**Six-axis motion platform for training simulators**

**Who needs it**
- Firms that build driving and flight trainers. They bolt their own cockpit, with its rider, onto a moving deck.
- They install it in ordinary halls and want little upkeep.

**Targets**
- Payload 550 kg, its centre up to 500 mm above the deck, 250 kg m² about each axis.
- Travel, one axis at a time: heave ±110 mm; surge and sway ±130 mm; roll ±12°, pitch ±11°, yaw ±13°.
- Speed through mid travel: heave 0.4 m/s; roll and pitch 40°/s.
- Acceleration: 0.35 g, or 350°/s² in roll and pitch.
- If power fails, the loaded deck stops and stays up.
- Lowest deck position at most 650 mm above the floor, for climbing in.
- Footprint at rest within 1.7 × 1.7 m; mass at most 600 kg.
- The base travels assembled on a flat pallet.

**Fits to**
- Cockpit frames fixed with M10 screws, drilled to our drawing.
- Concrete floors with M12 anchor studs, up to 8 kN each.
- A separate control cabinet on 400 V three-phase, 4.4 kW mean. Its leads end in one M23 hybrid plug per motor, an M28 plug for the brake chopper on its 750 V DC bus and an M12 plug for 24 V.

**Surroundings and rules**
- Indoors, 10 to 35 °C, dusty. Coins and pens fall from cockpits.
- No greasing on site.
- A warning light seen from every side.
- Sold as partly completed machinery, fenced by the site; wiring to EN 60204-1.

**Volume and cost**
- 60 a year.
- Works cost at most €25,000 without the cabinet.

**Maker**
- A machine builder with sheet-metal, machining, welding, coating and assembly shops, and the usual suppliers of castings, mouldings, drives and electrical parts.

The designer's answer:

**1. What the deck asks of each leg**

I allow 57 kg for the top frame, so six legs carry 607 kg. At mid height a leg stands at 0.88 of vertical: 607 × 9.81 / 6 / 0.88 = 1.1 kN. I rate the machine slightly above the brief, at 0.4 g and 400°/s² of roll. A leg then sees an estimated 4.1 kN of push and 2.2 kN of pull.

**2. Cranks instead of screw legs**

Six electric cylinders would reach the travels. At roughly €3,500 each with motor and brake, they would take €21,000 of the €25,000. A catalogue-size gearmotor turning a crank costs about half that, so I use six, in three mirrored pairs.

The crank is 120 mm long. Its 240 mm circle covers the 220 mm of heave, and it works from 102° below level to 58° above.

**3. Where the motors go**

- Standing upright, a motor would end 218 + 166 + 237 = 621 mm above the floor. The deck comes down to 578 mm, so it would foul a cockpit that overhangs the deck's frame.
- Pointing outward, it would reach 643 + 403 = 1046 mm from the middle and make the base over 1.8 m wide.
- Lying flat and pointing inward, it fits both limits.

The shaft lies at 218 mm. The crank's end then passes 218 − 120 − 35 = 63 mm above the floor.

**4. Torque, speed and holding**

- At rest in mid travel, a leg's lever is 112 mm: 1.13 kN × 0.112 m = 127 Nm.
- My rated roll asks an estimated 390 Nm.
- A 3.8 Nm motor through 80:1 at 0.96 gives 292 Nm rated. At the 3.5 A allowed for the load it gives 393 Nm; the gearbox bears 400.
- 3000 rpm gives 225°/s. Heave at 0.4 m/s needs 0.88 × 0.4 / 0.112 = 3.1 rad/s, or 180°/s. Pitch at 40°/s needs about 190°/s.

Lifting at 0.4 m/s takes 2.4 kW at the deck. A worm gear at about 60% would draw 4.0 kW before motor losses, nearly the whole supply figure. Helical-bevel gears draw 2.5 kW, but they run back freely. Each motor therefore has a 4.5 Nm spring brake: 4.5 × 80 = 360 Nm, against an estimated 254 in the worst pose.

**5. An overhung crank on a 35 mm shaft**

A second bearing outside the crank would stand where the link swings, so the crank is overhung. The hinge lies 105 mm beyond the shaft's shoulder. I order a reinforced output for 600 Nm of bending: 600,000 / (π × 35³ / 32) = 143 MPa before the notch factor.

The crank is two 8 mm S355 plates on turned C45 bosses. Spring pins carry the torque and M5 screws clamp. The hub is pressed on and keyed, so that reversing torque does not work the key. Two taper roller bearings 32004 carry the crank pin, greased once behind lip seals.

**6. Links that bow round the body**

A straight link would run close to the lid's edge. The link bows outward, by 53 mm at its upper knee. With a ball at each end, such a link could spin and swing its bow into the body. So only the top has a ball; the bottom has a swivel and a hinge.

- Two 6 mm S355 plates, 60 mm wide, stand 30 mm apart. The worst window sees about 70 MPa.
- The hinge runs in lined bushes: 4100 / (20 × 23) = 9 MPa.
- The top joint is a lined M20 rod end with 33° of tilt; the cranks can ask an estimated 31°. With so little between them, the tilt must be worked out with all tolerances before release.

**7. A base and deck without welding**

A welded base would need a fixture, and then machining of six gearbox seats. At 60 a year I bolt it instead. Three equal 12 mm floor plates are dowelled to one 8 mm tie plate, and three upright 30 × 40 mm bars resist the corners' tilting.

The deck is three 12 mm pads on folded 4 mm girders and braces. In aluminium at the same sizes it would save about 37 kg, at a third of the stiffness and a higher price. The 600 kg limit does not call for that.

For transport the feet come off and the base stands on 15 mm sole plates. The cranks then clear the pallet by 4 mm.

**8. Keeping it on the floor**

Pitching at 350°/s² (6.1 rad/s²) overturns with 250 × 6.1 + 550 × 0.5 × 6.1 × 1.21 = 3.6 kNm. The weight, 448 mm inside the line between two feet, rights it with 3.8 kNm at 13° of tilt. A raised or shifted deck uses up that margin, so full acceleration needs all six M12 anchors. Until they are confirmed, the controller allows 2.5 m/s², or 200°/s² in roll and pitch, or shares of both.

**9. Heat, cables and falling coins**

Lowering the deck returns energy. A 56 ohm resistor takes 750² / 56 = 10 kW in pulses. It hangs under a slotted lid, beneath a guard and a sloping hood.

All sockets for the cabinet's plugs sit on one plate in the rear panel, and the harness goes in through the window behind it. No cable runs to a moving link. A lamp stands on each corner. An earth stud is bonded to the tie plate.

**10. How the pieces are made**

- Plates, panels, girders and pads: laser cut and folded where needed, with no press tools of their own. Accurate holes are drilled and reamed in jigs.
- Risers, stop blocks, tie bars and link heads: sawn from flat bar.
- Hubs, housings, pins and sleeves: turned. Crank pins and hinge sleeves are also hardened and ground.
- Cable combs: cut from acetal plate. The small board's hood: printed nylon.
- Sheet is powder coated, with clamped seats masked, except the galvanised hood and guard over the resistor. Pieces clamped on most of their faces are blackened, because paint would creep and lose preload.
- Bought: gearmotors, bearings, seals, rod ends, bushes, feet, buffers, lamps, resistor and connectors.

**11. Assembly and service**

1. Build each corner with sole plate, stops, wall and feet. Dowel the corners to the tie plate and add the bars.
2. Fit the panels before the cranks hide their lowest screws.
3. Press each crank onto its gearmotor on the bench, with the shaft's far end on an anvil, so that the gearbox bearings take no load.
4. Set the gearmotors on their dowels and bolt them from above. Feed in the harness, then fit lids and covers.
5. Fit each link without its back plate, then close the fork.
6. Hang the top frame on a hoist and bolt the links under it.
7. Level, anchor, store each crank's zero and sweep the travels, empty and loaded.

The rod ends and hinges can be reached without opening the body.

**12. Check against the brief**

- Payload 550 kg: to be tested. The gearbox maker must confirm the 600 Nm output before release, with a fatigue sum that includes the notch at the shaft's shoulder and the pressed-on hub.
- Travels: met, each axis alone. Heave −129 to +136 mm (asked: ±110), surge at least 157 and sway 152 (130); roll 14.2° (12°), pitch 12.8° (11°), yaw 14.6° (13°).
- Speeds: met through mid travel, at up to 190 of 225°/s.
- Acceleration: to be tested, and only when anchored. My own rating leaves 3 Nm in hand, near mid travel. The worst pose takes 254 Nm at rest instead of 127, so how far from the middle the full acceleration can be had is still to be worked out.
- Power failure: to be tested; the brakes hold 360 Nm against 254. A stop at full speed may put an estimated 450 Nm through a gearbox once, above its 400. I therefore order a gearbox that its maker rates for emergency stops with the brake at its strongest, and for 450 Nm at least. The maker must confirm that for this size before release; if it takes the next size, its seats, mass and price change, and its higher shaft means working out the travels again. The brakes have no hand release, so the rider climbs down and only the drives can lower the deck. It can stop as high as 578 + 129 + 136 = 843 mm, so the assembly instructions ask the site for a step, kept outside the fence.
- Lowest deck: met, 578 mm of at most 650.
- Footprint: met, 1541 × 1435 mm within 1700 × 1700.
- Mass: met. It is specified at 460 kg; my estimate of the pieces is nearer 505 of the 600 allowed, to be weighed, and the specified figure must be corrected to match.
- Pallet: met, with only 4 mm under the cranks.
- Cockpit screws: met, seven M10 threads in each pad.
- Anchors: to be tested; 6 kN estimated of the 8 allowed.
- Cabinet plugs: met, with six M23 hybrid sockets, one M28 and one M12. Mean power: to be tested.
- Temperature, dust and falling objects: to be tested.
- No greasing: met by sealed and lined joints; their life is to be tested.
- Warning light: to be tested on site.
- EN 60204-1: to be tested. Links and cranks run open, so the fence is essential. As partly completed machinery it also needs a declaration of incorporation, still to be drawn up.
- Volume of 60: met, with no made piece that needs a mould or die of its own.
- Cost: not costed; the works cost must be added up against the €25,000 before release, with the gearmotors as specified. Catalogue-size gearmotors, untooled sheet and three repeated corners serve it.

Two further dangers remain. Buffers stop the cranks only at the lower end. And with four cranks down and two up, a link would meet the lid; only the controller prevents that. Before release, and before anyone rides on the deck, a safety controller, separate from the one that moves it, must watch all six crank angles and, in time for both, cut the motors' torque and close the brakes; at 3.5 A a motor's 3.8 × 3.5 / 2.6 = 5.1 Nm would overcome its 4.5 Nm brake. I order the gearmotors with the safety-rated encoders that it needs. The need itself is missed so far: the crank angles at which it must act, and the stopping distances, have to be worked out and tested. The model doesn't have this controller yet.

design.py (build123d, millimetres) builds the pieces and their assembly, and ends with product, the parts list, where each made piece names the folder of its shop programs. Its other words: bodies: what moves as one, the first standing still; joins: how the copies of a body hold; joints: a tree, each at 0 in the pose drawn; stops: copies that meet at the end of a range; loops: pins that close a linkage; couples: gears, screws, belts and cables; cables: drawn only; order: each copy with the way it comes from, and how far; show: about six seconds of the product at work; carries: the load of its use; yearly: how many are made in a year; spec: the ratings, loads, sizes and flows of such a product; drives: what moves each axis; tools: tool points with their payload; unit: two parts of one bought reducer or screw. Part 1 of 3:

FILE: design.py
"""Six-axis crank motion platform for 550 kg: three pairs of gearmotors, six curved links and a bolted top frame."""

import math

from build123d import *


# ---------------------------------------------------------------- sizes
# Places in the base are given for the right half of the near corner, those in the top frame for the right half of the far pad.
TURNS = (0, 120, 240)  # corners, sides and pads repeat at these angles
HANDS = (1, -1)  # right and left
SKEW = 30  # between a corner's front and the strip beside it, and between that and the side
CLEAR = {4: 4.5, 5: 5.5, 6: 6.6, 8: 9, 10: 11, 12: 13.5, 24: 26}  # clearance holes
PITCH = {4: 0.7, 5: 0.8, 6: 1, 8: 1.25, 10: 1.5, 12: 1.75, 24: 3}
FINE_PITCH = 1.5  # of the rod ends and the sockets
SINK = 2.24  # countersink for ISO 10642, in diameters
LEAD_IN = 0.5

# floor
SOLE_Z, SOLE_T, FLOOR_T, TIE_T = 59, 15, 12, 8  # it travels on its soles, so thick that no crank reaches the pallet; it runs only on its feet
FLOOR_Z = SOLE_Z + SOLE_T + FLOOR_T
FLOOR_OUTLINE = ((0, -772, 45), (70, -728, 60), (108, -735, 40), (156, -784, 28), (235, -755, 8), (235, -728, 4), (192, -728, 8), (178, -692, 60),
                 (178, -556, 8), (240, -548, 40), (282, -498, 40), (270, -443, 36), (224, -430, 8), (200, -395, 20), (200, -270, 10))  # x, y, corner radius
SOLE_OUTLINE = ((0, -768, 42), (70, -725, 60), (109, -732, 40), (156, -780, 25), (191, -748, 25), (180, -703, 8), (150, -697, 6), (150, -532, 6), (238, -544, 37),
                (278, -497, 37), (267, -446, 33), (224, -434, 8), (180, -445, 8))
FLOOR_WINDOW, SOLE_WINDOW, SOLE_WINDOW_X = (44, 150), (106, 150), 80  # under each gearbox
SOLE_SCREWS = ((104, -708), (104, -480), (200, -512))
ANCHOR, ANCHOR_D = (158, -747), 14  # for the site's M12 studs, 6 kN each: it is anchored as it stands on its feet, between a nut under the sole and one on top
FOOT = (244, -474)
FOOT_D, FOOT_H, FOOT_RUBBER, FOOT_THREAD, FOOT_HEX_H, FOOT_TOP = 62, 31, 11, 24, 18, 194
RISER_T = 20  # places on a riser are measured from the middle of its gearbox, sideways and lengthways
INNER_RISER, INNER_HOLD = (32, 102, 170), (88, 65)  # from, to, length; the bolts that hold it down
OUTER_RISER, OUTER_HOLD = (24, 74, 242), (62, 109)
DOWEL, DOWEL_AT, DOWEL_SEAT, DOWEL_HOLE = (8, 20), (41, 35), 7.98, 8.1  # two place each outer riser; tight in its seat, free in the hole
TIE_CORNER = (175, -402)
TIE_SCREW, TIE_DOWEL = (28, -355), (95, -315)  # the dowels set each corner at its 120 degrees
TIE_BAR, TIE_BAR_R, TIE_BAR_BOLTS = (584, 30, 40), 290, (165, 275)  # three bars take the corners' tilting moment of 1100 Nm
TIE_WINDOWS = (((110, -290, 15), (60, -130, 15)), ((120, 265, 15), (45, 125, 15)))  # toward a corner and toward a side
STOP, STOP_X, STOP_SCREW_X, STOP_TAP = (40, 20, 40), 213, 12, 16  # a block on the floor plate's lobe before each crank: width, thickness, height; its screws
BUFFER_D, BUFFER_H, BUFFER_PLATE, BUFFER_STUD, BUFFER_UP = 40, 30, 2, 23, 21  # between block and crank; its axis above the floor plate

# body
PANEL_T, PANEL_R, PANEL_HALF, PANEL_FLANGE, STRIP_W = 5, 410, 270, 45, 41
CHEEK_TOP, CHEEK_NOSE, CHEEK_BOTTOM = 12, (138, 226), 108  # how far a cheek reaches from its fold, beside the gearbox; the nose's height
CHEEK_WINDOW, CHEEK_WINDOWS = (54, 36), ((50, 207), (66, 146))
LID_T, LID_Z, LID_R = 4, 410, 400
PANEL_BOTTOM, PANEL_TOP = 100, LID_Z - LID_T
FLANGE_SPAN, SCREW_ROW = 250, 385  # half length of a panel's flanges; their screw line, from the middle of the machine
CENTRE_LID_SCREWS, CORNER_LID_SCREWS = (0, 50, -50), (103, 162, 223)
VENT_SIDE, VENT_Z, VENT_PITCH = 148, 307, 153
RIVET_NUT_D, RIVET_NUT_HEAD, RIVET_NUT_L = 11, 14, 14  # M8, with 8 mm of thread
STRIP_SCREWS = tuple((30 if i % 2 else 15, 142 + 61 * i) for i in range(5))  # from the panel's fold, height
RAIL_T, RAIL_Z, RAIL_SCREWS, RAIL_HALF, RAIL_LEG = 5, 213, (-186, 0, 186), 200, 32
WALL_Y, WALL_WING, WALL_OPENING, WALL_FLANGE, WALL_FLANGE_HALF = -462, 52, (140, 315), 56, 150
WALL_SCREWS, WALL_POST, WALL_WINDOW = ((0, -425), (110, -425), (-110, -425)), 98, (68, 120)
WALL_LIP_TOP, WALL_LIP = 378, 30  # behind each window of the face, the wall's edge is folded inward
WALL_CABLE_X, WALL_CABLE_Z, GROMMET_D, GROMMET_BORE = 35, 160, 16, 10  # the lamp's lead runs beside the right gearbox; its plug passes the grommet
SEAM_Y, SEAM_GAP, SEAM_FLANGE_Y, SEAM_HALF, SEAM_FLANGE = -262, 2, -268, 225, 54
LID_SLOT, LID_SLOT_Y, LID_SLOT_PITCH = (95, 58), -172, 148
LID_TRIANGLE = 63  # from the middle to each side of the middle opening
CORNER_SLOT, CORNER_SLOT_AT = (110, 30), (105, -421)
FACE_HALF, FACE_BOTTOM = 170, 320
FACE_WINDOW, FACE_WINDOW_AT = (84, 34), (96, 371)
FACE_SCREWS, FACE_STUDS, TAB_SCREW_Z = ((156, 387), (156, 342)), (36, 360), 377
COVER_T, COVER_HALF, COVER_TOP, COVER_SLOPE = 4, 177, 295, 15
COVER_STEM = ((70, 89, 10), (70, 202, 12), (110, 243, 12), (COVER_HALF, 243, 10))
COVER_WINDOW, COVER_WINDOW_Z = (60, 42), (148, 257)
ROOF_WINDOWS = ((0, 36, 58, 42), (104, 34, 56, 28), (-104, 34, 56, 28))  # x, up the slope, width, length
ROOF_END, ROOF_PEAK, SKIRT_SPAN, SKIRT_H, TAB_HALF, TAB_TOP = 172, 188, (76, 160), 28, 29, 391
NECK_WINDOW, NECK_WINDOW_AT = (40, 26), 214
LAMP_AT, LAMP_BASE, LAMP_LENS, LAMP_SCREW_X, LAMP_LEAD_D = 113, (196, 46, 14), (184, 32, 12), 75, 12

# gearmotor: helical-bevel, size 47, foot-mounted, with a reinforced output
GEARBOX_X, GEARBOX_HALF, SHAFT_HEIGHT, GEARBOX_FRONT, GEARBOX_BACK = 104, 72.5, 112, 67, 166
HUB_Y, HUB_Z = -643, FLOOR_Z + RISER_T + SHAFT_HEIGHT
BOLT_X, FOOT_BOLTS_Y, FRONT_BOLTS_Z, BOLT_DEPTH = 60, (-35, 95), (-77, 53), 24
CASE_OUTLINE = ((-59, -96), (110, -96), (150, -60), (150, 44), (88, 54), (42, 70), (-59, 70))
CASE_HALF, CASE_WALL, MOTOR_DROP = 53, 7, 7
SHAFT_D, SHAFT_L, SHAFT_ROOT_R, JOURNAL_D, INPUT_D, RUN = 35, 50, 2, 45, 19, 0.06  # the shaft keeps its journal's diameter right up to the crank
OUTPUT_BEARING = (75, 20)  # taper roller bearing 32009
OVERHUNG_NM = 600  # bending that the output is rated for, at the shaft's shoulder; the payload asks 260 at rest and 540 in the rated motions
MOTOR_SQUARE, MOTOR_L, STATOR_D, ROTOR_D, STACK = 100, 150, 88, 50, (30, 120)
BRAKE_D, BRAKE_L, ENCODER_D, ENCODER_L = 90, 45, 58, 38
PLUG_UP, PLUG_Z, PLUG_L, PLUG_THREAD = 70, 117, 68, 23  # M23 hybrid connector
RATIO, MOTOR_NM, MOTOR_RPM, EFFICIENCY, GEARBOX_NM = 80, 3.8, 3000, 0.96, 400  # the rated motions ask 218 deg/s and 390 Nm of a crank
MOTOR_AMPS, AMPS_LIMIT = 2.6, 3.5  # rated current, and the most that each inverter lets act on the load: 393 Nm at the crank
AMPS_PEAK = 4.5  # its limit in all; what is over the load's share only speeds up the rotor, and does not reach the gears
BRAKE_NM, STOP_NM = 4.5, 450  # a brake stop at full speed may put the second through a gearbox once
KEY, KEY_SEAT, KEY_HUB, KEY_END = (40, 10, 8), 5, 3.3, 2  # DIN 6885 A 10 x 8 x 40, at the shaft's tip and away from its shoulder

# crank, measured outward from its inner face
CRANK_R, CRANK_X, CRANK_T, CRANK_GAP, BOSS_D, SPIGOT_D, CAP_T = 120, 195, 8, 30, 70, 48, 8
CRANK_W = CRANK_GAP + 2 * CRANK_T
SPIGOT_PLAY, HUB_START, HUB_END = 0.04, -6, CRANK_W - 1  # the hub starts at the shaft's shoulder and ends inside the outer plate, so the cap bears on the plate alone
HUB_SEAT, HUB_RELIEF = SHAFT_D - 0.04, SHAFT_D + 0.2  # R7 in the thick body, whose grip carries the reversing torque; the spigots are free of the shaft
SPRING_PIN = (5, 45)  # one between every two screws: they carry the torque between plates and bosses
CRANK_PCD, HUB_SCREWS, HOUSING_SCREWS, CRANK_WINDOW = 59, 8, 6, (28, 26)
CRANK_LIMITS = (-102, 58)  # degrees above level, the crank pointing inward; at the lower one it meets its buffer
KEEP_OUT = 170  # the controller keeps each ball this far from the lid's edge: a brake stop leaves 88 of it, and a link would touch at 75
PIN_D, RACE_D, RACE_W, CUP_W = 20, 42, 15, 12  # taper roller bearing 32004
PIN_SEAT, RACE_SEAT = PIN_D - 0.02, RACE_D - 0.02  # the load stands still on the cones, which slide on (g6), and goes round the cups (N7)
CONE_SPACER, PIN_ROOT_R = (20.1, 26), 0.5  # the spacer is ground 0.02 under the gap measured between the cones, for a light preload
RACE_SCATTER = (0.2, 0.12)  # ISO 492, normal class: a bearing is up to so much wider, and its cone narrower; both widen that gap
SHOULDER, SHOULDER_D = (20, 26), 37  # between the two cups
COLLAR_D, SEAL_D, SEAL_W, HOUSING_LIP, DISC_T, DISC_PILOT = 30, 44, 7, 2.5, 8, 1.5
HINGE_X, EYE_R, EYE_CHAMFER, COLLAR_END, FLAT_START, EYE_TAPER_END = 294, 24, 1, 50, 56, 91
BUSH_D, BUSH_BORE, BUSH_L, BUSH_FLANGE, BUSH_WALL = 23, 20, 11.5, 30, 1.5
SLEEVE_D, HINGE_BORE = 19.96, 12
HINGE_BOLT_D, HINGE_BOLT_L, HINGE_THREAD_L, HINGE_NECK = 11.96, 45, 16, (7.9, 3)  # ISO 7379: its ground shoulder passes both link plates

# link, in its own plane from the hinge
LINK_T, LINK_GAP, LINK_W, LINK_END_R = 6, 30, 60, 24
EYE_W = LINK_GAP - 2 * BUSH_WALL - 0.2
KNEES, LINK_TIP = ((92, 127), (157, 279)), (188, 520)
LINK_WINDOW, LINK_WINDOWS = (32, 44), ((0, 51), (0, 116), (1, 45), (1, 111), (2, 50), (2, 116))  # stretch, distance along it
SPACER_D, SPACER_SPIGOT = 18, 5  # the spigots sit in holes that are reamed with the hinge's, and line the two plates up
HEAD_NECK, HEAD_H, HEAD_SCREW_X, HEAD_SCREW_ROWS = 43, 42, 17.5, (10, 31)
HEAD_DOWEL, HEAD_DOWEL_SEAT, HEAD_DOWEL_HOLE = (6, 40), 5.99, 6.05  # two, tight in the head, stand in both plates; the screws' washers overlap their ends
ROD_D, ROD_BALL, ROD_EYE, ROD_EYE_W, ROD_L, ROD_THREAD_L = 20, 34.9, 50, 18, 78, 47  # high-misalignment rod end
NECK_D, NECK_END, BALL_END_D, BALL_END_W = 15, 18, 22, 3  # its ball runs out into two necks
BALL_TURN, EYE_TWIST = 15, 14  # bolt and eye stand so that the ball is in the middle of all that it has to tilt

# top frame, heights from the deck
DECK_Z, NEUTRAL_Z, BALL_Y, BALL_DROP = 701, 707, -353, 58
PAD_T, FRAME_T, UNDER_T = 12, 4, 6
STACK_T = PAD_T + FRAME_T + UNDER_T
PAD_OUTER, PAD_INNER = 655, 463
PAD_OUTLINE = ((201, PAD_INNER, 3), (170, 517, 10), (170, PAD_OUTER, 3))
FILLER_OUTLINE = ((152, PAD_INNER, 3), (125, 510, 10), (125, PAD_OUTER, 3))
UNDER_OUTLINE = ((195, PAD_INNER, 3), (163, 519, 10), (163, PAD_OUTER, 3))
WING_SCREWS, GIRDER_SCREW, FILLER_SCREWS = ((150, 635), (150, 548)), (167, 481), ((90, 480), (32, 641))
COCKPIT_HOLES = ((0, 555), *((m * x, y) for x, y in ((108, 512), (45, 490), (108, 628)) for m in HANDS))  # M10
GIRDER_R, GIRDER_HALF, GIRDER_H, GIRDER_FLANGE, FLANGE_SLIT = 410, 366, 83, 45, 6
WING_TAPER, WING_H = 53, 34
TRUSS_SIDE, TRUSS_PITCH, GIRDER_HOLES, BRACE_HOLES = 56, 54.5, 13, 9
BRACE_R, BRACE_HALF, BRACE_TONGUE, BRACE_FLANGE, BRACE_SCREW = 312, 236, (280, 34), 40, (278, 288)
BRACE_PLAY = 1  # under the girders, for four coats and the folds' scatter; a shim of 0.5 or 1, as the gap turns out, then packs it
BLOCK_T, BLOCK_W, BLOCK_EAR, BLOCK_BOSS, BLOCK_BOLT_X, BLOCK_SPAN, BALL_BORE = 20, 88, 14, 15, 32, 25, 10.1
BLOCK_BOLT_D = 8  # four hold a rod end, each with 17 kN of preload against about 2 kN of working load; their nuts bear wholly on the ears
BLOCK_DOWEL_DEPTH = 15  # a dowel in each block stands in the under plate
HINGE_SWING, BALL_TILT = (-33, 28), 33  # the cranks, in any combination, ask -32 to 26 degrees of a hinge and 31 of a ball
TRAVELS = {"heave": (-129.5, 136.9), "surge": (157.2, -178), "sway": (152.4, -152.4), "roll": (14.2, -14.2), "pitch": (12.8, -13.1), "yaw": (14.6, -14.6)}  # each alone, from neutral

# electrics
POWER_D, RESISTOR_D, LEAD_D = 12, 10, 5  # cables
SOCKET_Z, SOCKET_TAIL, SOCKET_FLAT, SOCKET_PLAY, SOCKET_NUT_H = 150, 38, 1, 0.3, 4
MOTOR_SOCKET_X = (62, 104, 146)  # for the near corner's motors, the rear corners' nearer and their farther ones
MOTOR_SOCKETS = [m * MOTOR_SOCKET_X[i] for m, i in ((1, 0), (-1, 0), (1, 1), (1, 2), (-1, 2), (-1, 1))]  # leg by leg
SOCKETS = {"Motor socket": (25, POWER_D, MOTOR_SOCKETS), "Resistor socket": (32, RESISTOR_D, (18,)), "Supply socket": (16, LEAD_D, (-24,))}  # thread, cable, places
SOCKET_PLATE, SOCKET_WINDOW, PLATE_SCREW_X, PLATE_SCREW_Z = (336, 76, 4), (326, 44), (-150, 0, 150), 30
EARTH_AT, BOND_AT, LUG_T, LUG_L = (-190, SOCKET_Z), (-178, 330), 1, 24
GRILLE_AT, GRILLE_RINGS, GRILLE_SLOT = (208, 155), ((18, 48), (32, 66)), 5  # radius and angle of four slots a ring
COMB_W, COMB_T, COMB_CAP, COMB_FOOT, COMB_YS, COMB_SCREW_X, COMB_TAP, COMB_GRIP = 322, 15, 18, (56, 26), (325, 90), 83, 20, 0.2
BOARD_R, BOARD_T, BOARD_SCREW_R, PILLAR_H, BOARD_PLUG_H = 36, 1.6, 34, 10, 3.5
SUPPLY_SIDE, FAN_SIDE = 180, 60  # the board's edges that take these two leads; the lamps' leave toward the corners
HOOD_R, HOOD_H, HOOD_T, HOOD_SCREW_R, HOOD_EAR, HOOD_THROAT = 49, 26, 3, 63, 14, 4.2
CLIP_AT, CLIP_REACH, CLIP_R, CLIP_T = (0, -318), 11.5, 4.8, 1.6  # P-clip of a lamp's lead
RESISTOR, RESISTOR_SCREW_X, RESISTOR_SCREW_Z, RESISTOR_SCREW_UP = (380, 120, 60), (-150, 0, 150), 368, 20
SHIELD_T, SHIELD_OVER, DRIP_TOP, DRIP_SLOPE, GUARD_TOP = 2, 15, 398, 3, 404  # the resistor's hood and guard, which reach so far beyond it
PERFORATION, PERFORATION_GRID = (7, 16), (12, 20, 30, 5)  # of resistor and guard; pitches and counts
FAN, FAN_X, RESISTOR_PLUG_X, INLET_L = (80, 25), 95, 150, 12
RESISTOR_PLUG, FAN_PLUG = (28, 70), (12, 45)  # thread, length


# ---------------------------------------------------------------- worked-out sizes
def sin(degrees):
    return math.sin(math.radians(degrees))


def cos(degrees):
    return math.cos(math.radians(degrees))


def tan(degrees):
    return math.tan(math.radians(degrees))


def turned(point, degrees):
    x, y = point
    return (x * cos(degrees) - y * sin(degrees), x * sin(degrees) + y * cos(degrees))


def both(points):
    """Each point and its mirror image."""
    return [(m * x, y) for x, y in points for m in HANDS]


def on_side(along, out):
    """A point of the near corner that lies so far along and out on the side next to it."""
    return turned((along, out), -120)


def setback(angle, t):
    """From the outer corner of a fold to the end of the flat; the inner radius is one thickness."""
    return 2 * t * tan(angle / 2)


def crank_angle(ball):
    """The crank's angle above level that brings the link's upper ball to this point of its own leg."""
    reach = math.sqrt(math.hypot(*LINK_TIP) ** 2 - (ball.X - HINGE_X) ** 2)
    dy, dz = ball.Y - HUB_Y, ball.Z - HUB_Z
    span = math.hypot(dy, dz)
    return math.degrees(math.atan2(dz, dy) - math.acos((span ** 2 + CRANK_R ** 2 - reach ** 2) / (2 * span * CRANK_R)))


BALL = Vector(HINGE_X + LINK_TIP[0], BALL_Y, DECK_Z - BALL_DROP)
CRANK_ANGLE = crank_angle(BALL)
CRANK_WAY = Vector(0, cos(CRANK_ANGLE), sin(CRANK_ANGLE))
HINGE = Vector(HINGE_X, HUB_Y, HUB_Z) + CRANK_WAY * CRANK_R
LINK_WAY = Vector(0, BALL.Y - HINGE.Y, BALL.Z - HINGE.Z).normalized()
EYE_Z = HINGE_X - CRANK_X
SPINE = [Vector(p) for p in ((0, 0), *KNEES, LINK_TIP)]
STRETCHES = [Location(a, math.degrees(math.atan2(a.X - b.X, b.Y - a.Y))) for a, b in zip(SPINE, SPINE[1:])]  # y runs along the link
HEAD_PLACE = Pos(LINK_TIP) * Rot(STRETCHES[2].orientation) * Pos(0, -HEAD_NECK)  # the middle of the link's top end
HEAD_HOLES = both((HEAD_SCREW_X, -row) for row in HEAD_SCREW_ROWS)
HEAD_SCREWS = [tuple((HEAD_PLACE * Pos(p)).position)[:2] for p in HEAD_HOLES]
HEAD_DOWELS = both([(HEAD_SCREW_X, -sum(HEAD_SCREW_ROWS) / 2)])
REAMED_HOLES = {HINGE_BORE: [(0, 0), *KNEES], HEAD_DOWEL_HOLE: [tuple((HEAD_PLACE * Pos(p)).position)[:2] for p in HEAD_DOWELS]}
HUB_HOLES = [turned((CRANK_PCD / 2, 0), 360 * (i + 0.5) / HUB_SCREWS) for i in range(HUB_SCREWS)]
HOUSING_HOLES = [turned((CRANK_PCD / 2, 0), 360 * (i + 0.5) / HOUSING_SCREWS) for i in range(HOUSING_SCREWS)]
CRANK_HOLES = HUB_HOLES + [(CRANK_R + x, y) for x, y in HOUSING_HOLES]
HUB_PIN_ANGLES, HOUSING_PIN_ANGLES = ([360 * i / count for i in range(count)] for count in (HUB_SCREWS, HOUSING_SCREWS))
HUB_PIN_HOLES, HOUSING_PIN_HOLES = ([turned((CRANK_PCD / 2, 0), a) for a in angles] for angles in (HUB_PIN_ANGLES, HOUSING_PIN_ANGLES))
CRANK_PIN_HOLES = HUB_PIN_HOLES + [(CRANK_R + x, y) for x, y in HOUSING_PIN_HOLES]
COVER_Y = HUB_Y - GEARBOX_FRONT - COVER_T
COVER_SCREWS = both([(GEARBOX_X - BOLT_X, HUB_Z + z) for z in FRONT_BOLTS_Z] + [(GEARBOX_X + BOLT_X, HUB_Z + FRONT_BOLTS_Z[1])])
ROOF_START = setback(90 - COVER_SLOPE, COVER_T)
GEARBOX_MIDDLE = HUB_Y + sum(FOOT_BOLTS_Y) / 2
RISER_BOLTS, INNER_HOLES, OUTER_HOLES, DOWEL_HOLES = ([(x, m * y) for m in HANDS] for x, y in ((BOLT_X, (FOOT_BOLTS_Y[1] - FOOT_BOLTS_Y[0]) / 2), INNER_HOLD, OUTER_HOLD, DOWEL_AT))
GEARBOX_BOLTS = both((GEARBOX_X + side * x, GEARBOX_MIDDLE + y) for side, points in ((-1, INNER_HOLES), (1, OUTER_HOLES)) for x, y in points)
RISER_DOWELS, CORNER_DOWELS = both((GEARBOX_X + x, GEARBOX_MIDDLE + y) for x, y in DOWEL_HOLES), both([TIE_DOWEL])
TIE_DOWELS = [turned(p, a) for a in TURNS for p in CORNER_DOWELS]
LID_SCREWS = [*CENTRE_LID_SCREWS, *(m * s for s in CORNER_LID_SCREWS for m in HANDS)]
CORNER_LID_HOLES = both(on_side(s, SCREW_ROW) for s in CORNER_LID_SCREWS)
CENTRE_LID_HOLES = [turned((s, SCREW_ROW), a) for a in TURNS for s in CENTRE_LID_SCREWS]
BAR_HOLES = both((s, 0) for s in TIE_BAR_BOLTS)
TIE_FIXINGS = both([TIE_SCREW, *(on_side(s, TIE_BAR_R) for s in TIE_BAR_BOLTS)])
TIE_HOLES = [turned(p, a) for a in TURNS for p in TIE_FIXINGS]
BOARD_HOLES, HOOD_HOLES = ([turned((r, 0), a) for a in TURNS] for r in (BOARD_SCREW_R, HOOD_SCREW_R))
CLIP_HOLES = [turned((CLIP_AT[0] - CLIP_REACH, CLIP_AT[1]), a) for a in TURNS]
COMB_HOLES = both((COMB_SCREW_X, y) for y in COMB_YS)
PLATE_HOLES = [(x, SOCKET_Z + m * PLATE_SCREW_Z) for x in PLATE_SCREW_X for m in HANDS]
TIE_TOP = FLOOR_Z + TIE_T
TIE_TAPS = {4: BOARD_HOLES + HOOD_HOLES, 5: CLIP_HOLES, 6: [BOND_AT]}
PANEL_FOLD = on_side(PANEL_HALF, PANEL_R)
WALL_HALF = PANEL_FOLD[0] - (PANEL_T + (PANEL_FOLD[1] - WALL_Y) * cos(SKEW)) / sin(SKEW)
FOLD_TO_FOLD = (PANEL_FOLD[0] - WALL_HALF) * cos(SKEW) + (PANEL_FOLD[1] - WALL_Y) * sin(SKEW)  # along the strip
BLOCK_BOLTS = [turned((a * (BLOCK_SPAN + BLOCK_T / 2), b * BLOCK_BOLT_X), -BALL_TURN) for a in HANDS for b in HANDS]  # from the ball
BLOCK_HOLES = both(turned((BALL.X + x, BALL.Y + y), 120) for x, y in BLOCK_BOLTS)
BLOCK_DOWELS = both(turned(tuple(BALL + Vector(turned((a * (BLOCK_SPAN + BLOCK_T / 2), 0), -BALL_TURN)))[:2], 120) for a in HANDS)
PAD_HOLES = both((*WING_SCREWS, GIRDER_SCREW, *FILLER_SCREWS))
WING_ROOT = turned((GIRDER_HALF, -GIRDER_R), 120)  # where the girder folds, under the far pad
STOP_Y = HUB_Y + CRANK_R * cos(CRANK_LIMITS[0]) - BOSS_D / 2 - BUFFER_H - STOP[1] / 2  # the middle of the block
STOP_HOLES = both([(STOP_SCREW_X, 0)])
STOP_SCREWS = both((STOP_X + x, STOP_Y) for x, _ in STOP_HOLES)
FLOOR_TAPS = {8: both(SOLE_SCREWS), 10: [*WALL_SCREWS, *TIE_FIXINGS, *GEARBOX_BOLTS], FOOT_THREAD: both([FOOT])}


# ---------------------------------------------------------------- sketch and feature helpers
def outline(corners):
    """A face through corners (x, y) or (x, y, radius)."""
    with BuildSketch(mode=Mode.PRIVATE) as shape:
        Polygon(*[c[:2] for c in corners], align=None)
        for c in corners:
            if len(c) > 2:
                fillet(shape.vertices().sort_by_distance((c[0], c[1], 0))[0], c[2])
    face = shape.sketch.face()
    return face if face.normal_at().Z > 0 else -face


def symmetric(half):
    """The face whose right half runs through these corners."""
    return outline([*half, *((-c[0], *c[1:]) for c in reversed(half) if c[0])])


def triangle(side, radius, point_up):
    """An equilateral opening, centred on its height."""
    h = side * cos(30) / 2 * (1 if point_up else -1)
    return outline([(-side / 2, -h, radius), (side / 2, -h, radius), (0, h, radius)])


def flatted(d):
    """A circle with a flat on top."""
    with BuildSketch(mode=Mode.PRIVATE) as shape:
        Circle(d / 2)
        with Locations((0, d - SOCKET_FLAT)):
            Rectangle(d, d, mode=Mode.SUBTRACT)
    return shape.sketch.face()


def holes(points, d):
    """Round holes in the sketch that is open."""
    with Locations(*points):
        Circle(d / 2, mode=Mode.SUBTRACT)


def folded(flat, at, heading, angle, t):
    """The underside of the flange that leaves a flat at this point and heading; its y runs away from the fold."""
    axis = 2 * t if angle > 0 else -t
    return Plane(flat.location * Pos(at) * Rot(0, 0, heading - 90) * Pos(0, 0, axis) * Rot(angle, 0, 0) * Pos(0, 0, -axis))


def fold(flat, at, heading, angle, t, *spans):
    """Adds the fold itself to the part that is open, over each span along it, and gives the flange's plane."""
    edge = Plane(flat.location * Pos(at) * Rot(0, 0, heading - 90))
    axis = Axis(edge.from_local_coords((0, 0, 2 * t if angle > 0 else -t)), edge.x_dir * math.copysign(1, angle))
    for a, b in spans:
        section = Face(Wire.make_polygon([edge.from_local_coords(p) for p in ((a, 0, 0), (b, 0, 0), (b, 0, t), (a, 0, t))]))
        revolve(section, axis, abs(angle))
    return folded(flat, at, heading, angle, t)


def nut_seats(frame, points, t):
    """Countersunk holes for rivet nuts, from the underside of a flat, in the part that is open."""
    with Locations(*[frame.location * Location(p, (180, 0, 0)) for p in points]):
        CounterSinkHole(RIVET_NUT_D / 2, RIVET_NUT_HEAD / 2, t, counter_sink_angle=90)


def turn_profile(*points):
    """Adds the solid of revolution about z through points (radius, z) to the part that is open."""
    revolve(Face(Wire.make_polygon([(r, 0, z) for r, z in points])), Axis.Z)


# ---------------------------------------------------------------- floor
def make_floor_plate():
    with BuildPart() as plate:
        with BuildSketch():
            add(symmetric(FLOOR_OUTLINE))
            with Locations(*both([(GEARBOX_X, GEARBOX_MIDDLE)])):
                RectangleRounded(*FLOOR_WINDOW, 10, mode=Mode.SUBTRACT)
            holes(both([ANCHOR]), ANCHOR_D)
            holes(STOP_SCREWS, CLEAR[8])
            holes(RISER_DOWELS + CORNER_DOWELS, DOWEL_SEAT)
            for d, points in FLOOR_TAPS.items():
                holes(points, d)
        extrude(amount=FLOOR_T)
    return plate.part


def make_sole_plate():
    with BuildPart() as plate:
        with BuildSketch():
            add(symmetric(SOLE_OUTLINE))
            with Locations(*both([(SOLE_WINDOW_X, GEARBOX_MIDDLE)])):
                RectangleRounded(*SOLE_WINDOW, 10, mode=Mode.SUBTRACT)
            holes(both([ANCHOR]), ANCHOR_D)
            holes(both([FOOT]), CLEAR[FOOT_THREAD])
        extrude(amount=SOLE_T)
        with Locations(*[Location(p, (180, 0, 0)) for p in both(SOLE_SCREWS)]):
            CounterSinkHole(CLEAR[8] / 2, SINK * 8 / 2, counter_sink_angle=90)
    return plate.part


def riser(start, end, length, hold_down):
    """It is screwed under its gearbox on the bench, and held down from above beside it."""
    with BuildPart() as bar:
        with BuildSketch():
            with Locations((start, 0)):
                Rectangle(end - start, length, align=(Align.MIN, Align.CENTER))
            holes(hold_down, CLEAR[10])
        extrude(amount=RISER_T)
        with Locations(*[Location(p, (180, 0, 0)) for p in RISER_BOLTS]):
            CounterSinkHole(CLEAR[10] / 2, SINK * 10 / 2, counter_sink_angle=90)
    return bar.part


def make_inner_riser():
    return riser(*INNER_RISER, INNER_HOLES)


def make_outer_riser():
    with BuildPart() as bar:
        add(riser(*OUTER_RISER, OUTER_HOLES))
        with Locations(*[Location(p, (180, 0, 0)) for p in DOWEL_HOLES]):
            CounterSinkHole(DOWEL_HOLE / 2, DOWEL_HOLE / 2 + LEAD_IN, counter_sink_angle=90)
    return bar.part


def make_stop_block():
    """It is screwed on from below, and its buffer faces +y."""
    width, thick, height = STOP
    with BuildPart() as block:
        with BuildSketch():
            Rectangle(width, thick)
        extrude(amount=height)
        with Locations(Location((0, thick / 2, BUFFER_UP), (-90, 0, 0))):
            Hole(4)
        with Locations(*[Location(p, (180, 0, 0)) for p in STOP_HOLES]):
            Hole(4, STOP_TAP)
    return block.part


def make_tie_bar():
    with BuildPart() as bar:
        with BuildSketch():
            Rectangle(*TIE_BAR[:2])
            holes(BAR_HOLES, CLEAR[10])
        extrude(amount=TIE_BAR[2])
    return bar.part


def make_tie_plate():
    with BuildPart() as plate:
        with BuildSketch():
            add(outline([(*turned((m * TIE_CORNER[0], TIE_CORNER[1]), a), 20) for a in TURNS for m in (-1, 1)]))
            for a in TURNS:
                for window in TIE_WINDOWS:
                    add(symmetric(window), rotation=a, mode=Mode.SUBTRACT)
            holes(TIE_HOLES, CLEAR[10])
            holes(TIE_DOWELS, DOWEL_HOLE)
            holes(COMB_HOLES, CLEAR[6])
            for d, points in TIE_TAPS.items():
                holes(points, d)
        extrude(amount=TIE_T)
    return plate.part


# ---------------------------------------------------------------- body: outer faces on z = 0, y is the height above the floor
def strip_plane(m):
    return folded(Plane.XY, (m * (PANEL_HALF - setback(SKEW, PANEL_T)), 0), 90 - 90 * m, SKEW, PANEL_T)


def strip_holes(m):
    return [(-m * z, s - setback(SKEW, PANEL_T)) for s, z in STRIP_SCREWS]


PANEL_RIM = folded(Plane.XY, (0, PANEL_TOP - 2 * PANEL_T), 90, 90, PANEL_T)
RIM_HOLES = [(s, PANEL_R - SCREW_ROW - 2 * PANEL_T) for s in LID_SCREWS]


def make_side_panel():
    t, half = PANEL_T, PANEL_HALF - setback(SKEW, PANEL_T)
    low, high = PANEL_BOTTOM + 2 * t, PANEL_TOP - 2 * t
    with BuildPart() as panel:
        with BuildSketch():
            add(symmetric(((half, low), (half, high))))
            for i in (-1, 0, 1):
                with Locations((i * VENT_PITCH, VENT_Z)):
                    add(triangle(VENT_SIDE, 4, i != 0), mode=Mode.SUBTRACT)
            holes([(x, RAIL_Z) for x in RAIL_SCREWS], CLEAR[5])
        extrude(amount=t)
        for y, heading in ((high, 90), (low, 270)):
            with BuildSketch(fold(Plane.XY, (0, y), heading, 90, t, (-FLANGE_SPAN, FLANGE_SPAN))):
                add(symmetric(((FLANGE_SPAN, 0), (FLANGE_SPAN, PANEL_FLANGE - 2 * t, 6))))
            extrude(amount=t)
        nut_seats(PANEL_RIM, RIM_HOLES, t)
        for m in HANDS:
            a, b = sorted((-m * low, -m * high))
            lead = t * tan(SKEW)  # of the fold that turns outward
            end = STRIP_W - setback(SKEW, t) - lead
            strip = fold(Plane.XY, (m * half, 0), 90 - 90 * m, SKEW, t, (a, b))
            with BuildSketch(strip):  # end strip
                add(outline([(a, 0), (b, 0), (b, end), (a, end)]))
                holes(strip_holes(m), CLEAR[8])
            extrude(amount=t)
            with BuildSketch(fold(strip, (0, end), 90, SKEW - 90, t, (a, b))):  # cheek beside the gearbox
                add(outline([(-m * z, *rest) for z, *rest in ((low, 0), (high, 0), (high, CHEEK_TOP - lead, 6), (CHEEK_NOSE[1], CHEEK_NOSE[0] - lead, 20), (low, CHEEK_BOTTOM - lead, 8))]))
                with Locations(*[(-m * z, s - lead) for s, z in CHEEK_WINDOWS]):
                    RectangleRounded(*CHEEK_WINDOW[::-1], 6, mode=Mode.SUBTRACT)
            extrude(amount=t)
    return panel.part


def make_rear_panel():
    with BuildPart() as panel:
        add(make_side_panel())
        with BuildSketch():  # the window that the harness goes through, threads for its plate and the earth stud, and a grille
            with Locations((0, SOCKET_Z)):
                RectangleRounded(*SOCKET_WINDOW, 6)
            with Locations(*PLATE_HOLES):
                Circle(2.5)
            with Locations(EARTH_AT):
                Circle(3)
            with Locations(GRILLE_AT):
                with PolarLocations(0, 4, 45):
                    for r, angle in GRILLE_RINGS:
                        SlotArc(Edge.make_circle(r, start_angle=-angle / 2, end_angle=angle / 2), GRILLE_SLOT)
        extrude(amount=PANEL_T, mode=Mode.SUBTRACT)
    return panel.part


def make_panel_rail():  # stiffens the panel under its vents
    t, top = RAIL_T, RAIL_LEG / 2
    with BuildPart() as rail:
        with BuildSketch():
            add(symmetric(((RAIL_HALF, -10, 4), (RAIL_HALF, top))))
            holes([(x, 0) for x in RAIL_SCREWS], 5)
        extrude(amount=t)
        with BuildSketch(fold(Plane.XY, (0, top), 90, 90, t, (-RAIL_HALF, RAIL_HALF))):
            add(symmetric(((RAIL_HALF, 0), (RAIL_HALF, RAIL_LEG - 2 * t, 4))))
        extrude(amount=t)
    return rail.part


FACE_HOLES = {8: [(0, TAB_SCREW_Z), *both(FACE_SCREWS)], 5: both([FACE_STUDS])}


def wing_plane(m):
    return folded(Plane.XY, (m * (WALL_HALF - setback(SKEW, PANEL_T)), 0), 90 - 90 * m, SKEW, PANEL_T)


def wing_holes(m):
    return [(-m * z, FOLD_TO_FOLD - s - setback(SKEW, PANEL_T)) for s, z in STRIP_SCREWS]


WALL_NUTS = [(Plane.XY, FACE_HOLES[8]), *((wing_plane(m), wing_holes(m)) for m in HANDS)]


def make_corner_wall():
    t, half = PANEL_T, WALL_HALF - setback(SKEW, PANEL_T)
    low, high = FLOOR_Z + 2 * t, PANEL_TOP - t
    bands = ((low, WALL_OPENING[0]), (WALL_OPENING[1], high))  # the motors pass between them
    lip, lips = WALL_LIP_TOP - 2 * t, [(m * FACE_WINDOW_AT[0] - FACE_WINDOW[0] / 2, m * FACE_WINDOW_AT[0] + FACE_WINDOW[0] / 2) for m in HANDS]
    with BuildPart() as wall:
        with BuildSketch():
            add(symmetric(((half, low), (half, WALL_OPENING[0]), (WALL_POST / 2, WALL_OPENING[0], 10), (WALL_POST / 2, WALL_OPENING[1], 10), (half, WALL_OPENING[1]), (half, high))))
            holes([(-WALL_CABLE_X, WALL_CABLE_Z)], GROMMET_D)  # for the lamp's lead
            add(symmetric(((WALL_WINDOW[0] / 2, WALL_OPENING[1] - WALL_WINDOW[1], 8), (WALL_WINDOW[0] / 2, WALL_OPENING[1], 8))), mode=Mode.SUBTRACT)
            holes(FACE_HOLES[5], 5)
            for a, b in lips:  # notches, with a relief beside each end of the fold
                add(outline(((a - t, high), (a - t, lip - t, 2), (a, lip - t, 2), (a, lip), (b, lip), (b, lip - t, 2), (b + t, lip - t, 2), (b + t, high))), mode=Mode.SUBTRACT)
        extrude(amount=t)
        with BuildSketch(fold(Plane.XY, (0, lip), 90, 90, t, *lips)):
            for a, b in lips:
                add(outline(((a, 0), (b, 0), (b, WALL_LIP - 2 * t, 4), (a, WALL_LIP - 2 * t, 4))))
        extrude(amount=t)
        for m in HANDS:
            with BuildSketch(fold(Plane.XY, (m * half, 0), 90 - 90 * m, SKEW, t, *(sorted((-m * a, -m * b)) for a, b in bands))):
                end, notch = WALL_WING - setback(SKEW, t), 6
                add(outline([(-m * z, *rest) for z, *rest in ((low, 0), (WALL_OPENING[0], 0), (WALL_OPENING[0], notch, 3), (WALL_OPENING[1], notch, 3),
                                                              (WALL_OPENING[1], 0), (high, 0), (high, end, 4), (low, end, 4))]))
            extrude(amount=t)
        with BuildSketch(fold(Plane.XY, (0, low), 270, 90, t, (-WALL_FLANGE_HALF, WALL_FLANGE_HALF))):
            add(symmetric(((WALL_FLANGE_HALF, 0), (WALL_FLANGE_HALF, WALL_FLANGE - 2 * t, 6))))
            holes([(x, y - WALL_Y - 2 * t) for x, y in WALL_SCREWS], CLEAR[10])
        extrude(amount=t)
        for frame, points in WALL_NUTS:
            nut_seats(frame, points, t)
    return wall.part


def lid_edge(y):
    """Half the lid's width at y."""
    return (LID_R + y * sin(SKEW)) / cos(SKEW)


def make_centre_lid():
    y = SEAM_Y + SEAM_GAP
    with BuildPart() as lid:
        with BuildSketch():
            add(outline([(*turned((m * lid_edge(y), y), a), 4) for a in TURNS for m in (-1, 1)]))
            add(outline([(*turned((0, 2 * LID_TRIANGLE), a), 10) for a in TURNS]), mode=Mode.SUBTRACT)
            with Locations(*[Rot(0, 0, a) * Pos(i * LID_SLOT_PITCH, LID_SLOT_Y) for a in TURNS for i in (-1, 0, 1)]):
                RectangleRounded(*LID_SLOT, 8, mode=Mode.SUBTRACT)
            holes(CENTRE_LID_HOLES, CLEAR[8])
        extrude(amount=LID_T)
    return lid.part


def make_corner_lid():
    """Drawn upside down, with y as in the corner."""
    t = LID_T
    front, back, top = WALL_Y + t, SEAM_FLANGE_Y - 2 * t, LID_Z - 2 * t
    shoulder = front + 25
    with BuildPart() as lid:
        with BuildSketch():
            add(symmetric(((FACE_HALF, front), (lid_edge(shoulder), shoulder, 10), (lid_edge(SEAM_Y), SEAM_Y, 4), (SEAM_HALF + t, SEAM_Y), (SEAM_HALF + t, back - t, 1.5),
                           (SEAM_HALF, back - t, 1.5), (SEAM_HALF, back))))
            with Locations(*both([CORNER_SLOT_AT])):
                RectangleRounded(*CORNER_SLOT, 6, mode=Mode.SUBTRACT)
            holes(CORNER_LID_HOLES, CLEAR[8])
        extrude(amount=t)
        with BuildSketch(fold(Plane.XY, (0, front), 270, 90, t, (-FACE_HALF, FACE_HALF))):  # face
            add(symmetric(((FACE_HALF, 0), (FACE_HALF, top - FACE_BOTTOM, 6))))
            with Locations(*both([(FACE_WINDOW_AT[0], top - FACE_WINDOW_AT[1])])):
                RectangleRounded(*FACE_WINDOW, 5, mode=Mode.SUBTRACT)
            for d, points in FACE_HOLES.items():
                holes([(x, top - z) for x, z in points], CLEAR[d])
        extrude(amount=t)
        with BuildSketch(fold(Plane.XY, (0, back), 90, 90, t, (-SEAM_HALF, SEAM_HALF))):  # stiffening flange at the seam
            add(symmetric(((SEAM_HALF, 0), (SEAM_HALF, SEAM_FLANGE - 2 * t, 6))))
            holes([(x, top - RESISTOR_SCREW_Z) for x in RESISTOR_SCREW_X], CLEAR[5])
        extrude(amount=t)
    return lid.part


ROOF = folded(Plane.XY, (0, COVER_TOP - ROOF_START), 90, 90 - COVER_SLOPE, COVER_T)


def make_gearbox_cover():
    t, angle, top = COVER_T, 90 - COVER_SLOPE, COVER_TOP - ROOF_START
    tab_fold = (WALL_Y - LID_T - t - COVER_Y) / cos(COVER_SLOPE)  # up the slope
    tab_start = COVER_TOP + tab_fold * sin(COVER_SLOPE) + t * tan(angle / 2)
    neck = tab_fold - t * tan(angle / 2) - ROOF_START
    side = FACE_HALF - 2 * t
    with BuildPart() as cover:
        with BuildSketch():
            add(symmetric((*COVER_STEM, (COVER_HALF, top))))
            with Locations(*[(0, z) for z in COVER_WINDOW_Z]):
                RectangleRounded(*COVER_WINDOW, 6, mode=Mode.SUBTRACT)
            holes(COVER_SCREWS, CLEAR[10])
        extrude(amount=t)
        with BuildSketch(fold(Plane.XY, (0, top), 90, angle, t, (-COVER_HALF, COVER_HALF))):  # sloping roof
            add(symmetric(((COVER_HALF, 0), (COVER_HALF, 45, 10), (side, 62, 10), (side, ROOF_END - ROOF_START, 4), (TAB_HALF, ROOF_PEAK - ROOF_START, 8), (TAB_HALF, neck))))
            for x, s, width, length in (*ROOF_WINDOWS, (0, NECK_WINDOW_AT, *NECK_WINDOW)):
                with Locations((x, s - ROOF_START)):
                    RectangleRounded(width, length, 5, mode=Mode.SUBTRACT)
            holes(both([(LAMP_SCREW_X, LAMP_AT - ROOF_START)]), CLEAR[5])
            holes([(0, LAMP_AT - ROOF_START)], LAMP_LEAD_D + 0.5)
        extrude(amount=t)
        for m in HANDS:  # skirts
            a, b = sorted(-m * (s - ROOF_START) for s in SKIRT_SPAN)
            with BuildSketch(fold(ROOF, (m * side, 0), 90 - 90 * m, 90, t, (a, b))):
                add(outline([(a, 0), (b, 0), (b - 4, SKIRT_H - 2 * t, 4), (a + 4, SKIRT_H - 2 * t, 4)]))
            extrude(amount=t)
        with BuildSketch(fold(ROOF, (0, neck), 90, -angle, t, (-TAB_HALF, TAB_HALF))):  # tab against the corner's face
            add(symmetric(((TAB_HALF, 0), (TAB_HALF - 8, TAB_TOP - tab_start, 8))))
            holes([(0, TAB_SCREW_Z - tab_start)], CLEAR[8])
        extrude(amount=t)
    return cover.part


# ---------------------------------------------------------------- crank: z runs outward along the shaft
def make_crank_plate():
    with BuildPart() as plate:
        with BuildSketch():
            with Locations((CRANK_R / 2, 0)):
                SlotCenterToCenter(CRANK_R, BOSS_D)
                RectangleRounded(*CRANK_WINDOW, 8, mode=Mode.SUBTRACT)
            holes([(0, 0), (CRANK_R, 0)], SPIGOT_D)
            holes(CRANK_HOLES, CLEAR[5])
            holes(CRANK_PIN_HOLES, SPRING_PIN[0])
        extrude(amount=CRANK_T)
    return plate.part


def boss_profile(start, end):
    """The outside of hub and pin housing: a body between two spigots that locate the crank plates."""
    r, c = (SPIGOT_D - SPIGOT_PLAY) / 2, LEAD_IN
    return ((r - c, start), (r, start + c), (r, CRANK_T), (BOSS_D / 2 - c, CRANK_T), (BOSS_D / 2, CRANK_T + c), (BOSS_D / 2, CRANK_W - CRANK_T - c),
            (BOSS_D / 2 - c, CRANK_W - CRANK_T), (r, CRANK_W - CRANK_T), (r, end - c), (r - c, end))


def make_crank_hub():
    r, seat, c = HUB_RELIEF / 2, HUB_SEAT / 2, LEAD_IN
    with BuildPart() as hub:
        turn_profile((r, HUB_START + SHAFT_ROOT_R), (r + SHAFT_ROOT_R, HUB_START), *boss_profile(HUB_START, HUB_END), (r + c, HUB_END), (r, HUB_END - c),
                     (r, CRANK_W - CRANK_T + 2 * c), (seat, CRANK_W - CRANK_T), (seat, CRANK_T), (r, CRANK_T - 2 * c))
        with BuildSketch(Plane.XY.offset(HUB_START)):
            Rectangle(SHAFT_D / 2 + KEY_HUB, KEY[1], align=(Align.MIN, Align.CENTER))
            with Locations(*HUB_HOLES):
                Circle(2.5)
            with Locations(*HUB_PIN_HOLES):
                Circle(SPRING_PIN[0] / 2)
        extrude(amount=HUB_END - HUB_START, mode=Mode.SUBTRACT)
    return hub.part


def make_hub_cap():
    with BuildPart() as cap:
        with BuildSketch():
            Circle(BOSS_D / 2)
            holes([(0, 0)], CLEAR[12])
            holes(HUB_HOLES, CLEAR[5])
        extrude(amount=CAP_T)
    return cap.part

def make_pin_housing():
    r, seal, c = RACE_SEAT / 2, SEAL_D / 2, LEAD_IN  # seats for two cups and two lip seals, each against a shoulder
    start, end = -HOUSING_LIP, CRANK_W + HOUSING_LIP
    bore = ((seal + c, 0), (seal, c), (seal, SEAL_W), (r + c / 2, SEAL_W), (r, SEAL_W + c / 2), (r, SHOULDER[0] - start), (SHOULDER_D / 2, SHOULDER[0] - start))  # radius, depth
    with BuildPart() as housing:
        turn_profile(*boss_profile(start, end), *((x, end - depth) for x, depth in bore), *((x, start + depth) for x, depth in reversed(bore)))
        with BuildSketch():
            with Locations(*HOUSING_HOLES):
                Circle(2.5)
            with Locations(*HOUSING_PIN_HOLES):
                Circle(SPRING_PIN[0] / 2)
        extrude(amount=CRANK_W, mode=Mode.SUBTRACT)
    return housing.part


CONE_FACE, PIN_SHOULDER = SHOULDER[0] - RACE_W, SHOULDER[1] + RACE_W
PIN_START, PIN_TAP = CONE_FACE + DISC_PILOT + 0.5, 21


def make_crank_pin():
    r, c = PIN_SEAT / 2, LEAD_IN
    with BuildPart() as pin:
        with BuildSketch(Plane.XZ) as section:
            with BuildLine():
                Polyline((0, EYE_Z + EYE_R), (0, PIN_START), (r - c, PIN_START), (r, PIN_START + c), (r, PIN_SHOULDER), (COLLAR_D / 2 - c, PIN_SHOULDER),
                         (COLLAR_D / 2, PIN_SHOULDER + c), (COLLAR_D / 2, COLLAR_END), (EYE_R, EYE_TAPER_END), (EYE_R, EYE_Z))
                CenterArc((0, EYE_Z), EYE_R, 0, 90)
            make_face()
            fillet(section.vertices().sort_by_distance((r, PIN_SHOULDER, 0))[0], PIN_ROOT_R)
        revolve(axis=Axis.Z)
        for m in HANDS:
            face = Plane((0, m * EYE_W / 2, EYE_Z), x_dir=(1, 0, 0), z_dir=(0, m, 0))
            with BuildSketch(face):
                Rectangle(3 * EYE_R, 2 * (EYE_Z - FLAT_START))
            extrude(amount=EYE_R, mode=Mode.SUBTRACT)
            with Locations(face):
                CounterSinkHole(BUSH_D / 2, BUSH_D / 2 + EYE_CHAMFER, EYE_W, counter_sink_angle=90)
        with Locations(Location((0, 0, PIN_START), (180, 0, 0))):
            Hole(5, PIN_TAP)
    return pin.part


def make_cone_spacer():
    r, outer, c, length = CONE_SPACER[0] / 2, CONE_SPACER[1] / 2, LEAD_IN / 2, SHOULDER[1] - SHOULDER[0]
    with BuildPart() as spacer:
        turn_profile((r, c), (r + c, 0), (outer, 0), (outer, length), (r + c, length), (r, length - c))
    return spacer.part


def make_clamp_disc():  # clamps both cones and their spacer on the pin, and carries the inner seal
    r, pilot, c = COLLAR_D / 2, (PIN_D - SPIGOT_PLAY) / 2, LEAD_IN
    with BuildPart() as disc:
        turn_profile((0, -DISC_PILOT), (pilot - c, -DISC_PILOT), (pilot, c - DISC_PILOT), (pilot, 0), (r - c, 0), (r, c), (r, DISC_T - c), (r - c, DISC_T), (0, DISC_T))
        with Locations((0, 0, DISC_T)):
            CounterSinkHole(CLEAR[10] / 2, SINK * 10 / 2, counter_sink_angle=90)
    return disc.part


def make_hinge_sleeve():  # clamped between the link plates, runs in the bushes
    r, c = SLEEVE_D / 2, LEAD_IN
    with BuildPart() as sleeve:
        turn_profile((HINGE_BORE / 2, 0), (r - c, 0), (r, c), (r, LINK_GAP - c), (r - c, LINK_GAP), (HINGE_BORE / 2, LINK_GAP))
    return sleeve.part


# ---------------------------------------------------------------- link
def link_edge(m):
    """The corners of the link's outer (m = 1) or inner edge, from the hinge up."""
    knees = []
    for before, after in zip(STRETCHES, STRETCHES[1:]):
        kink = after.orientation.Z - before.orientation.Z
        knees.append((*tuple((after * Pos(m * LINK_W / 2, -m * LINK_W / 2 * tan(kink / 2))).position)[:2], 60))
    start = [STRETCHES[0] * Pos(m * LINK_END_R, 0), STRETCHES[0] * Pos(m * LINK_W / 2, 36)]
    return [tuple(start[0].position)[:2], (*tuple(start[1].position)[:2], 60), *knees, (*tuple((HEAD_PLACE * Pos(m * LINK_W / 2, 0)).position)[:2], 5)]


def make_link_plate():
    with BuildPart() as plate:
        with BuildSketch():
            add(outline(link_edge(1) + link_edge(-1)[::-1]))
            Circle(LINK_END_R)
            with Locations(*[STRETCHES[i] * Pos(0, s) for i, s in LINK_WINDOWS]):
                RectangleRounded(*LINK_WINDOW, 8, mode=Mode.SUBTRACT)
            for d, points in REAMED_HOLES.items():
                holes(points, d)
            holes(HEAD_SCREWS, CLEAR[8])
        extrude(amount=LINK_T)
    return plate.part


def make_link_spacer():
    r, spigot, c = SPACER_D / 2, (HINGE_BORE - SPIGOT_PLAY) / 2, LEAD_IN
    end = ((4, SPACER_SPIGOT), (spigot - c, SPACER_SPIGOT), (spigot, SPACER_SPIGOT - c), (spigot, 0), (r - c, 0), (r, -c))  # radius, height over the shoulder
    with BuildPart() as spacer:
        turn_profile(*((x, -h) for x, h in end), *((x, LINK_GAP + h) for x, h in reversed(end)))
    return spacer.part


def make_link_head():
    with BuildPart() as head:
        with BuildSketch():
            Rectangle(LINK_W, HEAD_H, align=(Align.CENTER, Align.MAX))
            holes(HEAD_HOLES, 8)
            holes(HEAD_DOWELS, HEAD_DOWEL_SEAT)
        extrude(amount=LINK_GAP / 2, both=True)
        with Locations(Rot(-90, 0, 0)):
            Hole(ROD_D / 2)
    return head.part


# ---------------------------------------------------------------- top frame
BLOCK_H = BALL_DROP - STACK_T


def make_joint_block():
    with BuildPart() as block:
        with BuildSketch():
            add(symmetric(((BLOCK_BOSS, 0), (BLOCK_BOSS, BLOCK_H - BLOCK_EAR, 4), (BLOCK_W / 2, BLOCK_H - BLOCK_EAR, 2), (BLOCK_W / 2, BLOCK_H, 2))))
            Circle(BLOCK_BOSS)
            holes([(0, 0)], BALL_BORE)
        extrude(amount=BLOCK_T)
        with Locations(*[Location((m * BLOCK_BOLT_X, BLOCK_H, BLOCK_T / 2), (-90, 0, 0)) for m in HANDS]):
            Hole(CLEAR[BLOCK_BOLT_D] / 2)
        with Locations(Location((0, BLOCK_H - BLOCK_DOWEL_DEPTH, BLOCK_T / 2), (90, 0, 0))):  # the dowel's seat, with the drill's point
            Cylinder(DOWEL_SEAT / 2, BLOCK_DOWEL_DEPTH, align=(Align.CENTER, Align.CENTER, Align.MAX), mode=Mode.SUBTRACT)
            Cone(DOWEL_SEAT / 2, 0, 0.3 * DOWEL_SEAT, align=(Align.CENTER, Align.CENTER, Align.MIN), mode=Mode.SUBTRACT)
    return block.part


def make_pad():
    with BuildPart() as pad:
        with BuildSketch():
            add(symmetric(PAD_OUTLINE))
            holes(COCKPIT_HOLES, 10)
        extrude(amount=PAD_T)
        for d, points in ((8, PAD_HOLES), (BLOCK_BOLT_D, BLOCK_HOLES)):
            with Locations(*[(x, y, PAD_T) for x, y in points]):
                CounterSinkHole(CLEAR[d] / 2, SINK * d / 2, counter_sink_angle=90)
    return pad.part


def make_pad_filler():
    with BuildPart() as filler:
        with BuildSketch():
            add(symmetric(FILLER_OUTLINE))
            holes(both(FILLER_SCREWS), CLEAR[8])
            holes(BLOCK_HOLES, CLEAR[BLOCK_BOLT_D])
            holes(COCKPIT_HOLES, CLEAR[10])
        extrude(amount=FRAME_T)
    return filler.part


def make_under_plate():
    with BuildPart() as plate:
        with BuildSketch():
            add(symmetric(UNDER_OUTLINE))
            holes(PAD_HOLES, CLEAR[8])
            holes(BLOCK_HOLES, CLEAR[BLOCK_BOLT_D])
            holes(COCKPIT_HOLES, CLEAR[10])
            holes(BLOCK_DOWELS, DOWEL_HOLE)
        extrude(amount=UNDER_T)
    return plate.part


def truss(count):
    """A row of triangular openings in the sketch that is open; the middle one points down."""
    for i in range(-(count // 2), count // 2 + 1):
        with Locations((i * TRUSS_PITCH, -1 if i % 2 == 0 else 1)):
            add(triangle(TRUSS_SIDE, 2, i % 2), mode=Mode.SUBTRACT)


def on_girder(point):
    """A screw of the far pad or of the brace before it, on the flat of the girder's flange."""
    x, y = turned(point, -120)
    return (x, y + GIRDER_R - 2 * FRAME_T)


def make_girder():
    """The outer face lies on z = 0, and y = 0 is half way up."""
    t = FRAME_T
    lead, edge, flange = t * tan(SKEW / 2), GIRDER_H / 2 - 2 * t, GIRDER_FLANGE - 2 * t
    half, span, wing = GIRDER_HALF - lead, GIRDER_HALF - FLANGE_SLIT, PAD_OUTER - WING_ROOT[1] - lead
    with BuildPart() as girder:
        with BuildSketch():
            Rectangle(2 * half, 2 * edge)
            truss(GIRDER_HOLES)
        extrude(amount=t)
        for up, screws in ((1, (BRACE_SCREW, GIRDER_SCREW)), (-1, (BRACE_SCREW,))):
            with BuildSketch(fold(Plane.XY, (0, up * edge), up * 90, 90, t, (-span, span))):
                add(symmetric(((span, 0), (span, flange, 4))))
                holes(both(on_girder(p) for p in screws), CLEAR[8])
            extrude(amount=t)
        for m in HANDS:  # wings under the pads
            web = fold(Plane.XY, (m * half, 0), 90 - 90 * m, -SKEW, t, (-edge, edge))
            low = GIRDER_H / 2 - WING_H
            with BuildSketch(web):
                add(outline([(-m * z, *rest) for z, *rest in ((edge, 0), (edge, wing), (low, wing, 5), (low, WING_TAPER, 8), (-edge, 0))]))
            extrude(amount=t)
            a, b = sorted((m * FLANGE_SLIT, m * wing))
            with BuildSketch(fold(web, (-m * edge, 0), 90 + 90 * m, 90, t, (a, b))):
                add(outline([(a, 0), (b, 0), (b, flange, 4), (a, flange, 4)]))
                holes([(m * (y - WING_ROOT[1] - lead), WING_ROOT[0] - x - 2 * t) for x, y in WING_SCREWS], CLEAR[8])
            extrude(amount=t)
    return girder.part


def make_brace():
    """Its flanges reach over and under those of two girders, and its web between them."""
    t, edge, flange = FRAME_T, (GIRDER_H + BRACE_PLAY) / 2 - FRAME_T, BRACE_FLANGE - 2 * FRAME_T
    root, tip = ((GIRDER_R - 6 - y * sin(SKEW)) / cos(SKEW) for y in (BRACE_R - 2 * t, BRACE_R - BRACE_FLANGE))
    with BuildPart() as brace:
        with BuildSketch():
            Rectangle(2 * BRACE_HALF, 2 * edge)
            RectangleRounded(2 * BRACE_TONGUE[0], 2 * BRACE_TONGUE[1], 4)
            truss(BRACE_HOLES)
        extrude(amount=t)
        for up in HANDS:
            with BuildSketch(fold(Plane.XY, (0, up * edge), up * 90, 90, t, (-BRACE_HALF, BRACE_HALF))):
                add(symmetric(((root, 0, 4), (tip, flange, 4))))
                holes(both([(BRACE_SCREW[0], BRACE_R - 2 * t - BRACE_SCREW[1])]), CLEAR[8])
            extrude(amount=t)
    return brace.part


# ---------------------------------------------------------------- electrics
def make_socket_plate():
    """It comes off with the whole harness; the flat in each hole keeps its socket's key upright."""
    with BuildPart() as plate:
        with BuildSketch():
            with Locations((0, SOCKET_Z)):
                RectangleRounded(*SOCKET_PLATE[:2], 6)
            for d, _, places in SOCKETS.values():
                with Locations(*[(x, SOCKET_Z) for x in places]):
                    add(flatted(d + SOCKET_PLAY), mode=Mode.SUBTRACT)
            holes(PLATE_HOLES, CLEAR[5])
        extrude(amount=SOCKET_PLATE[2])
    return plate.part
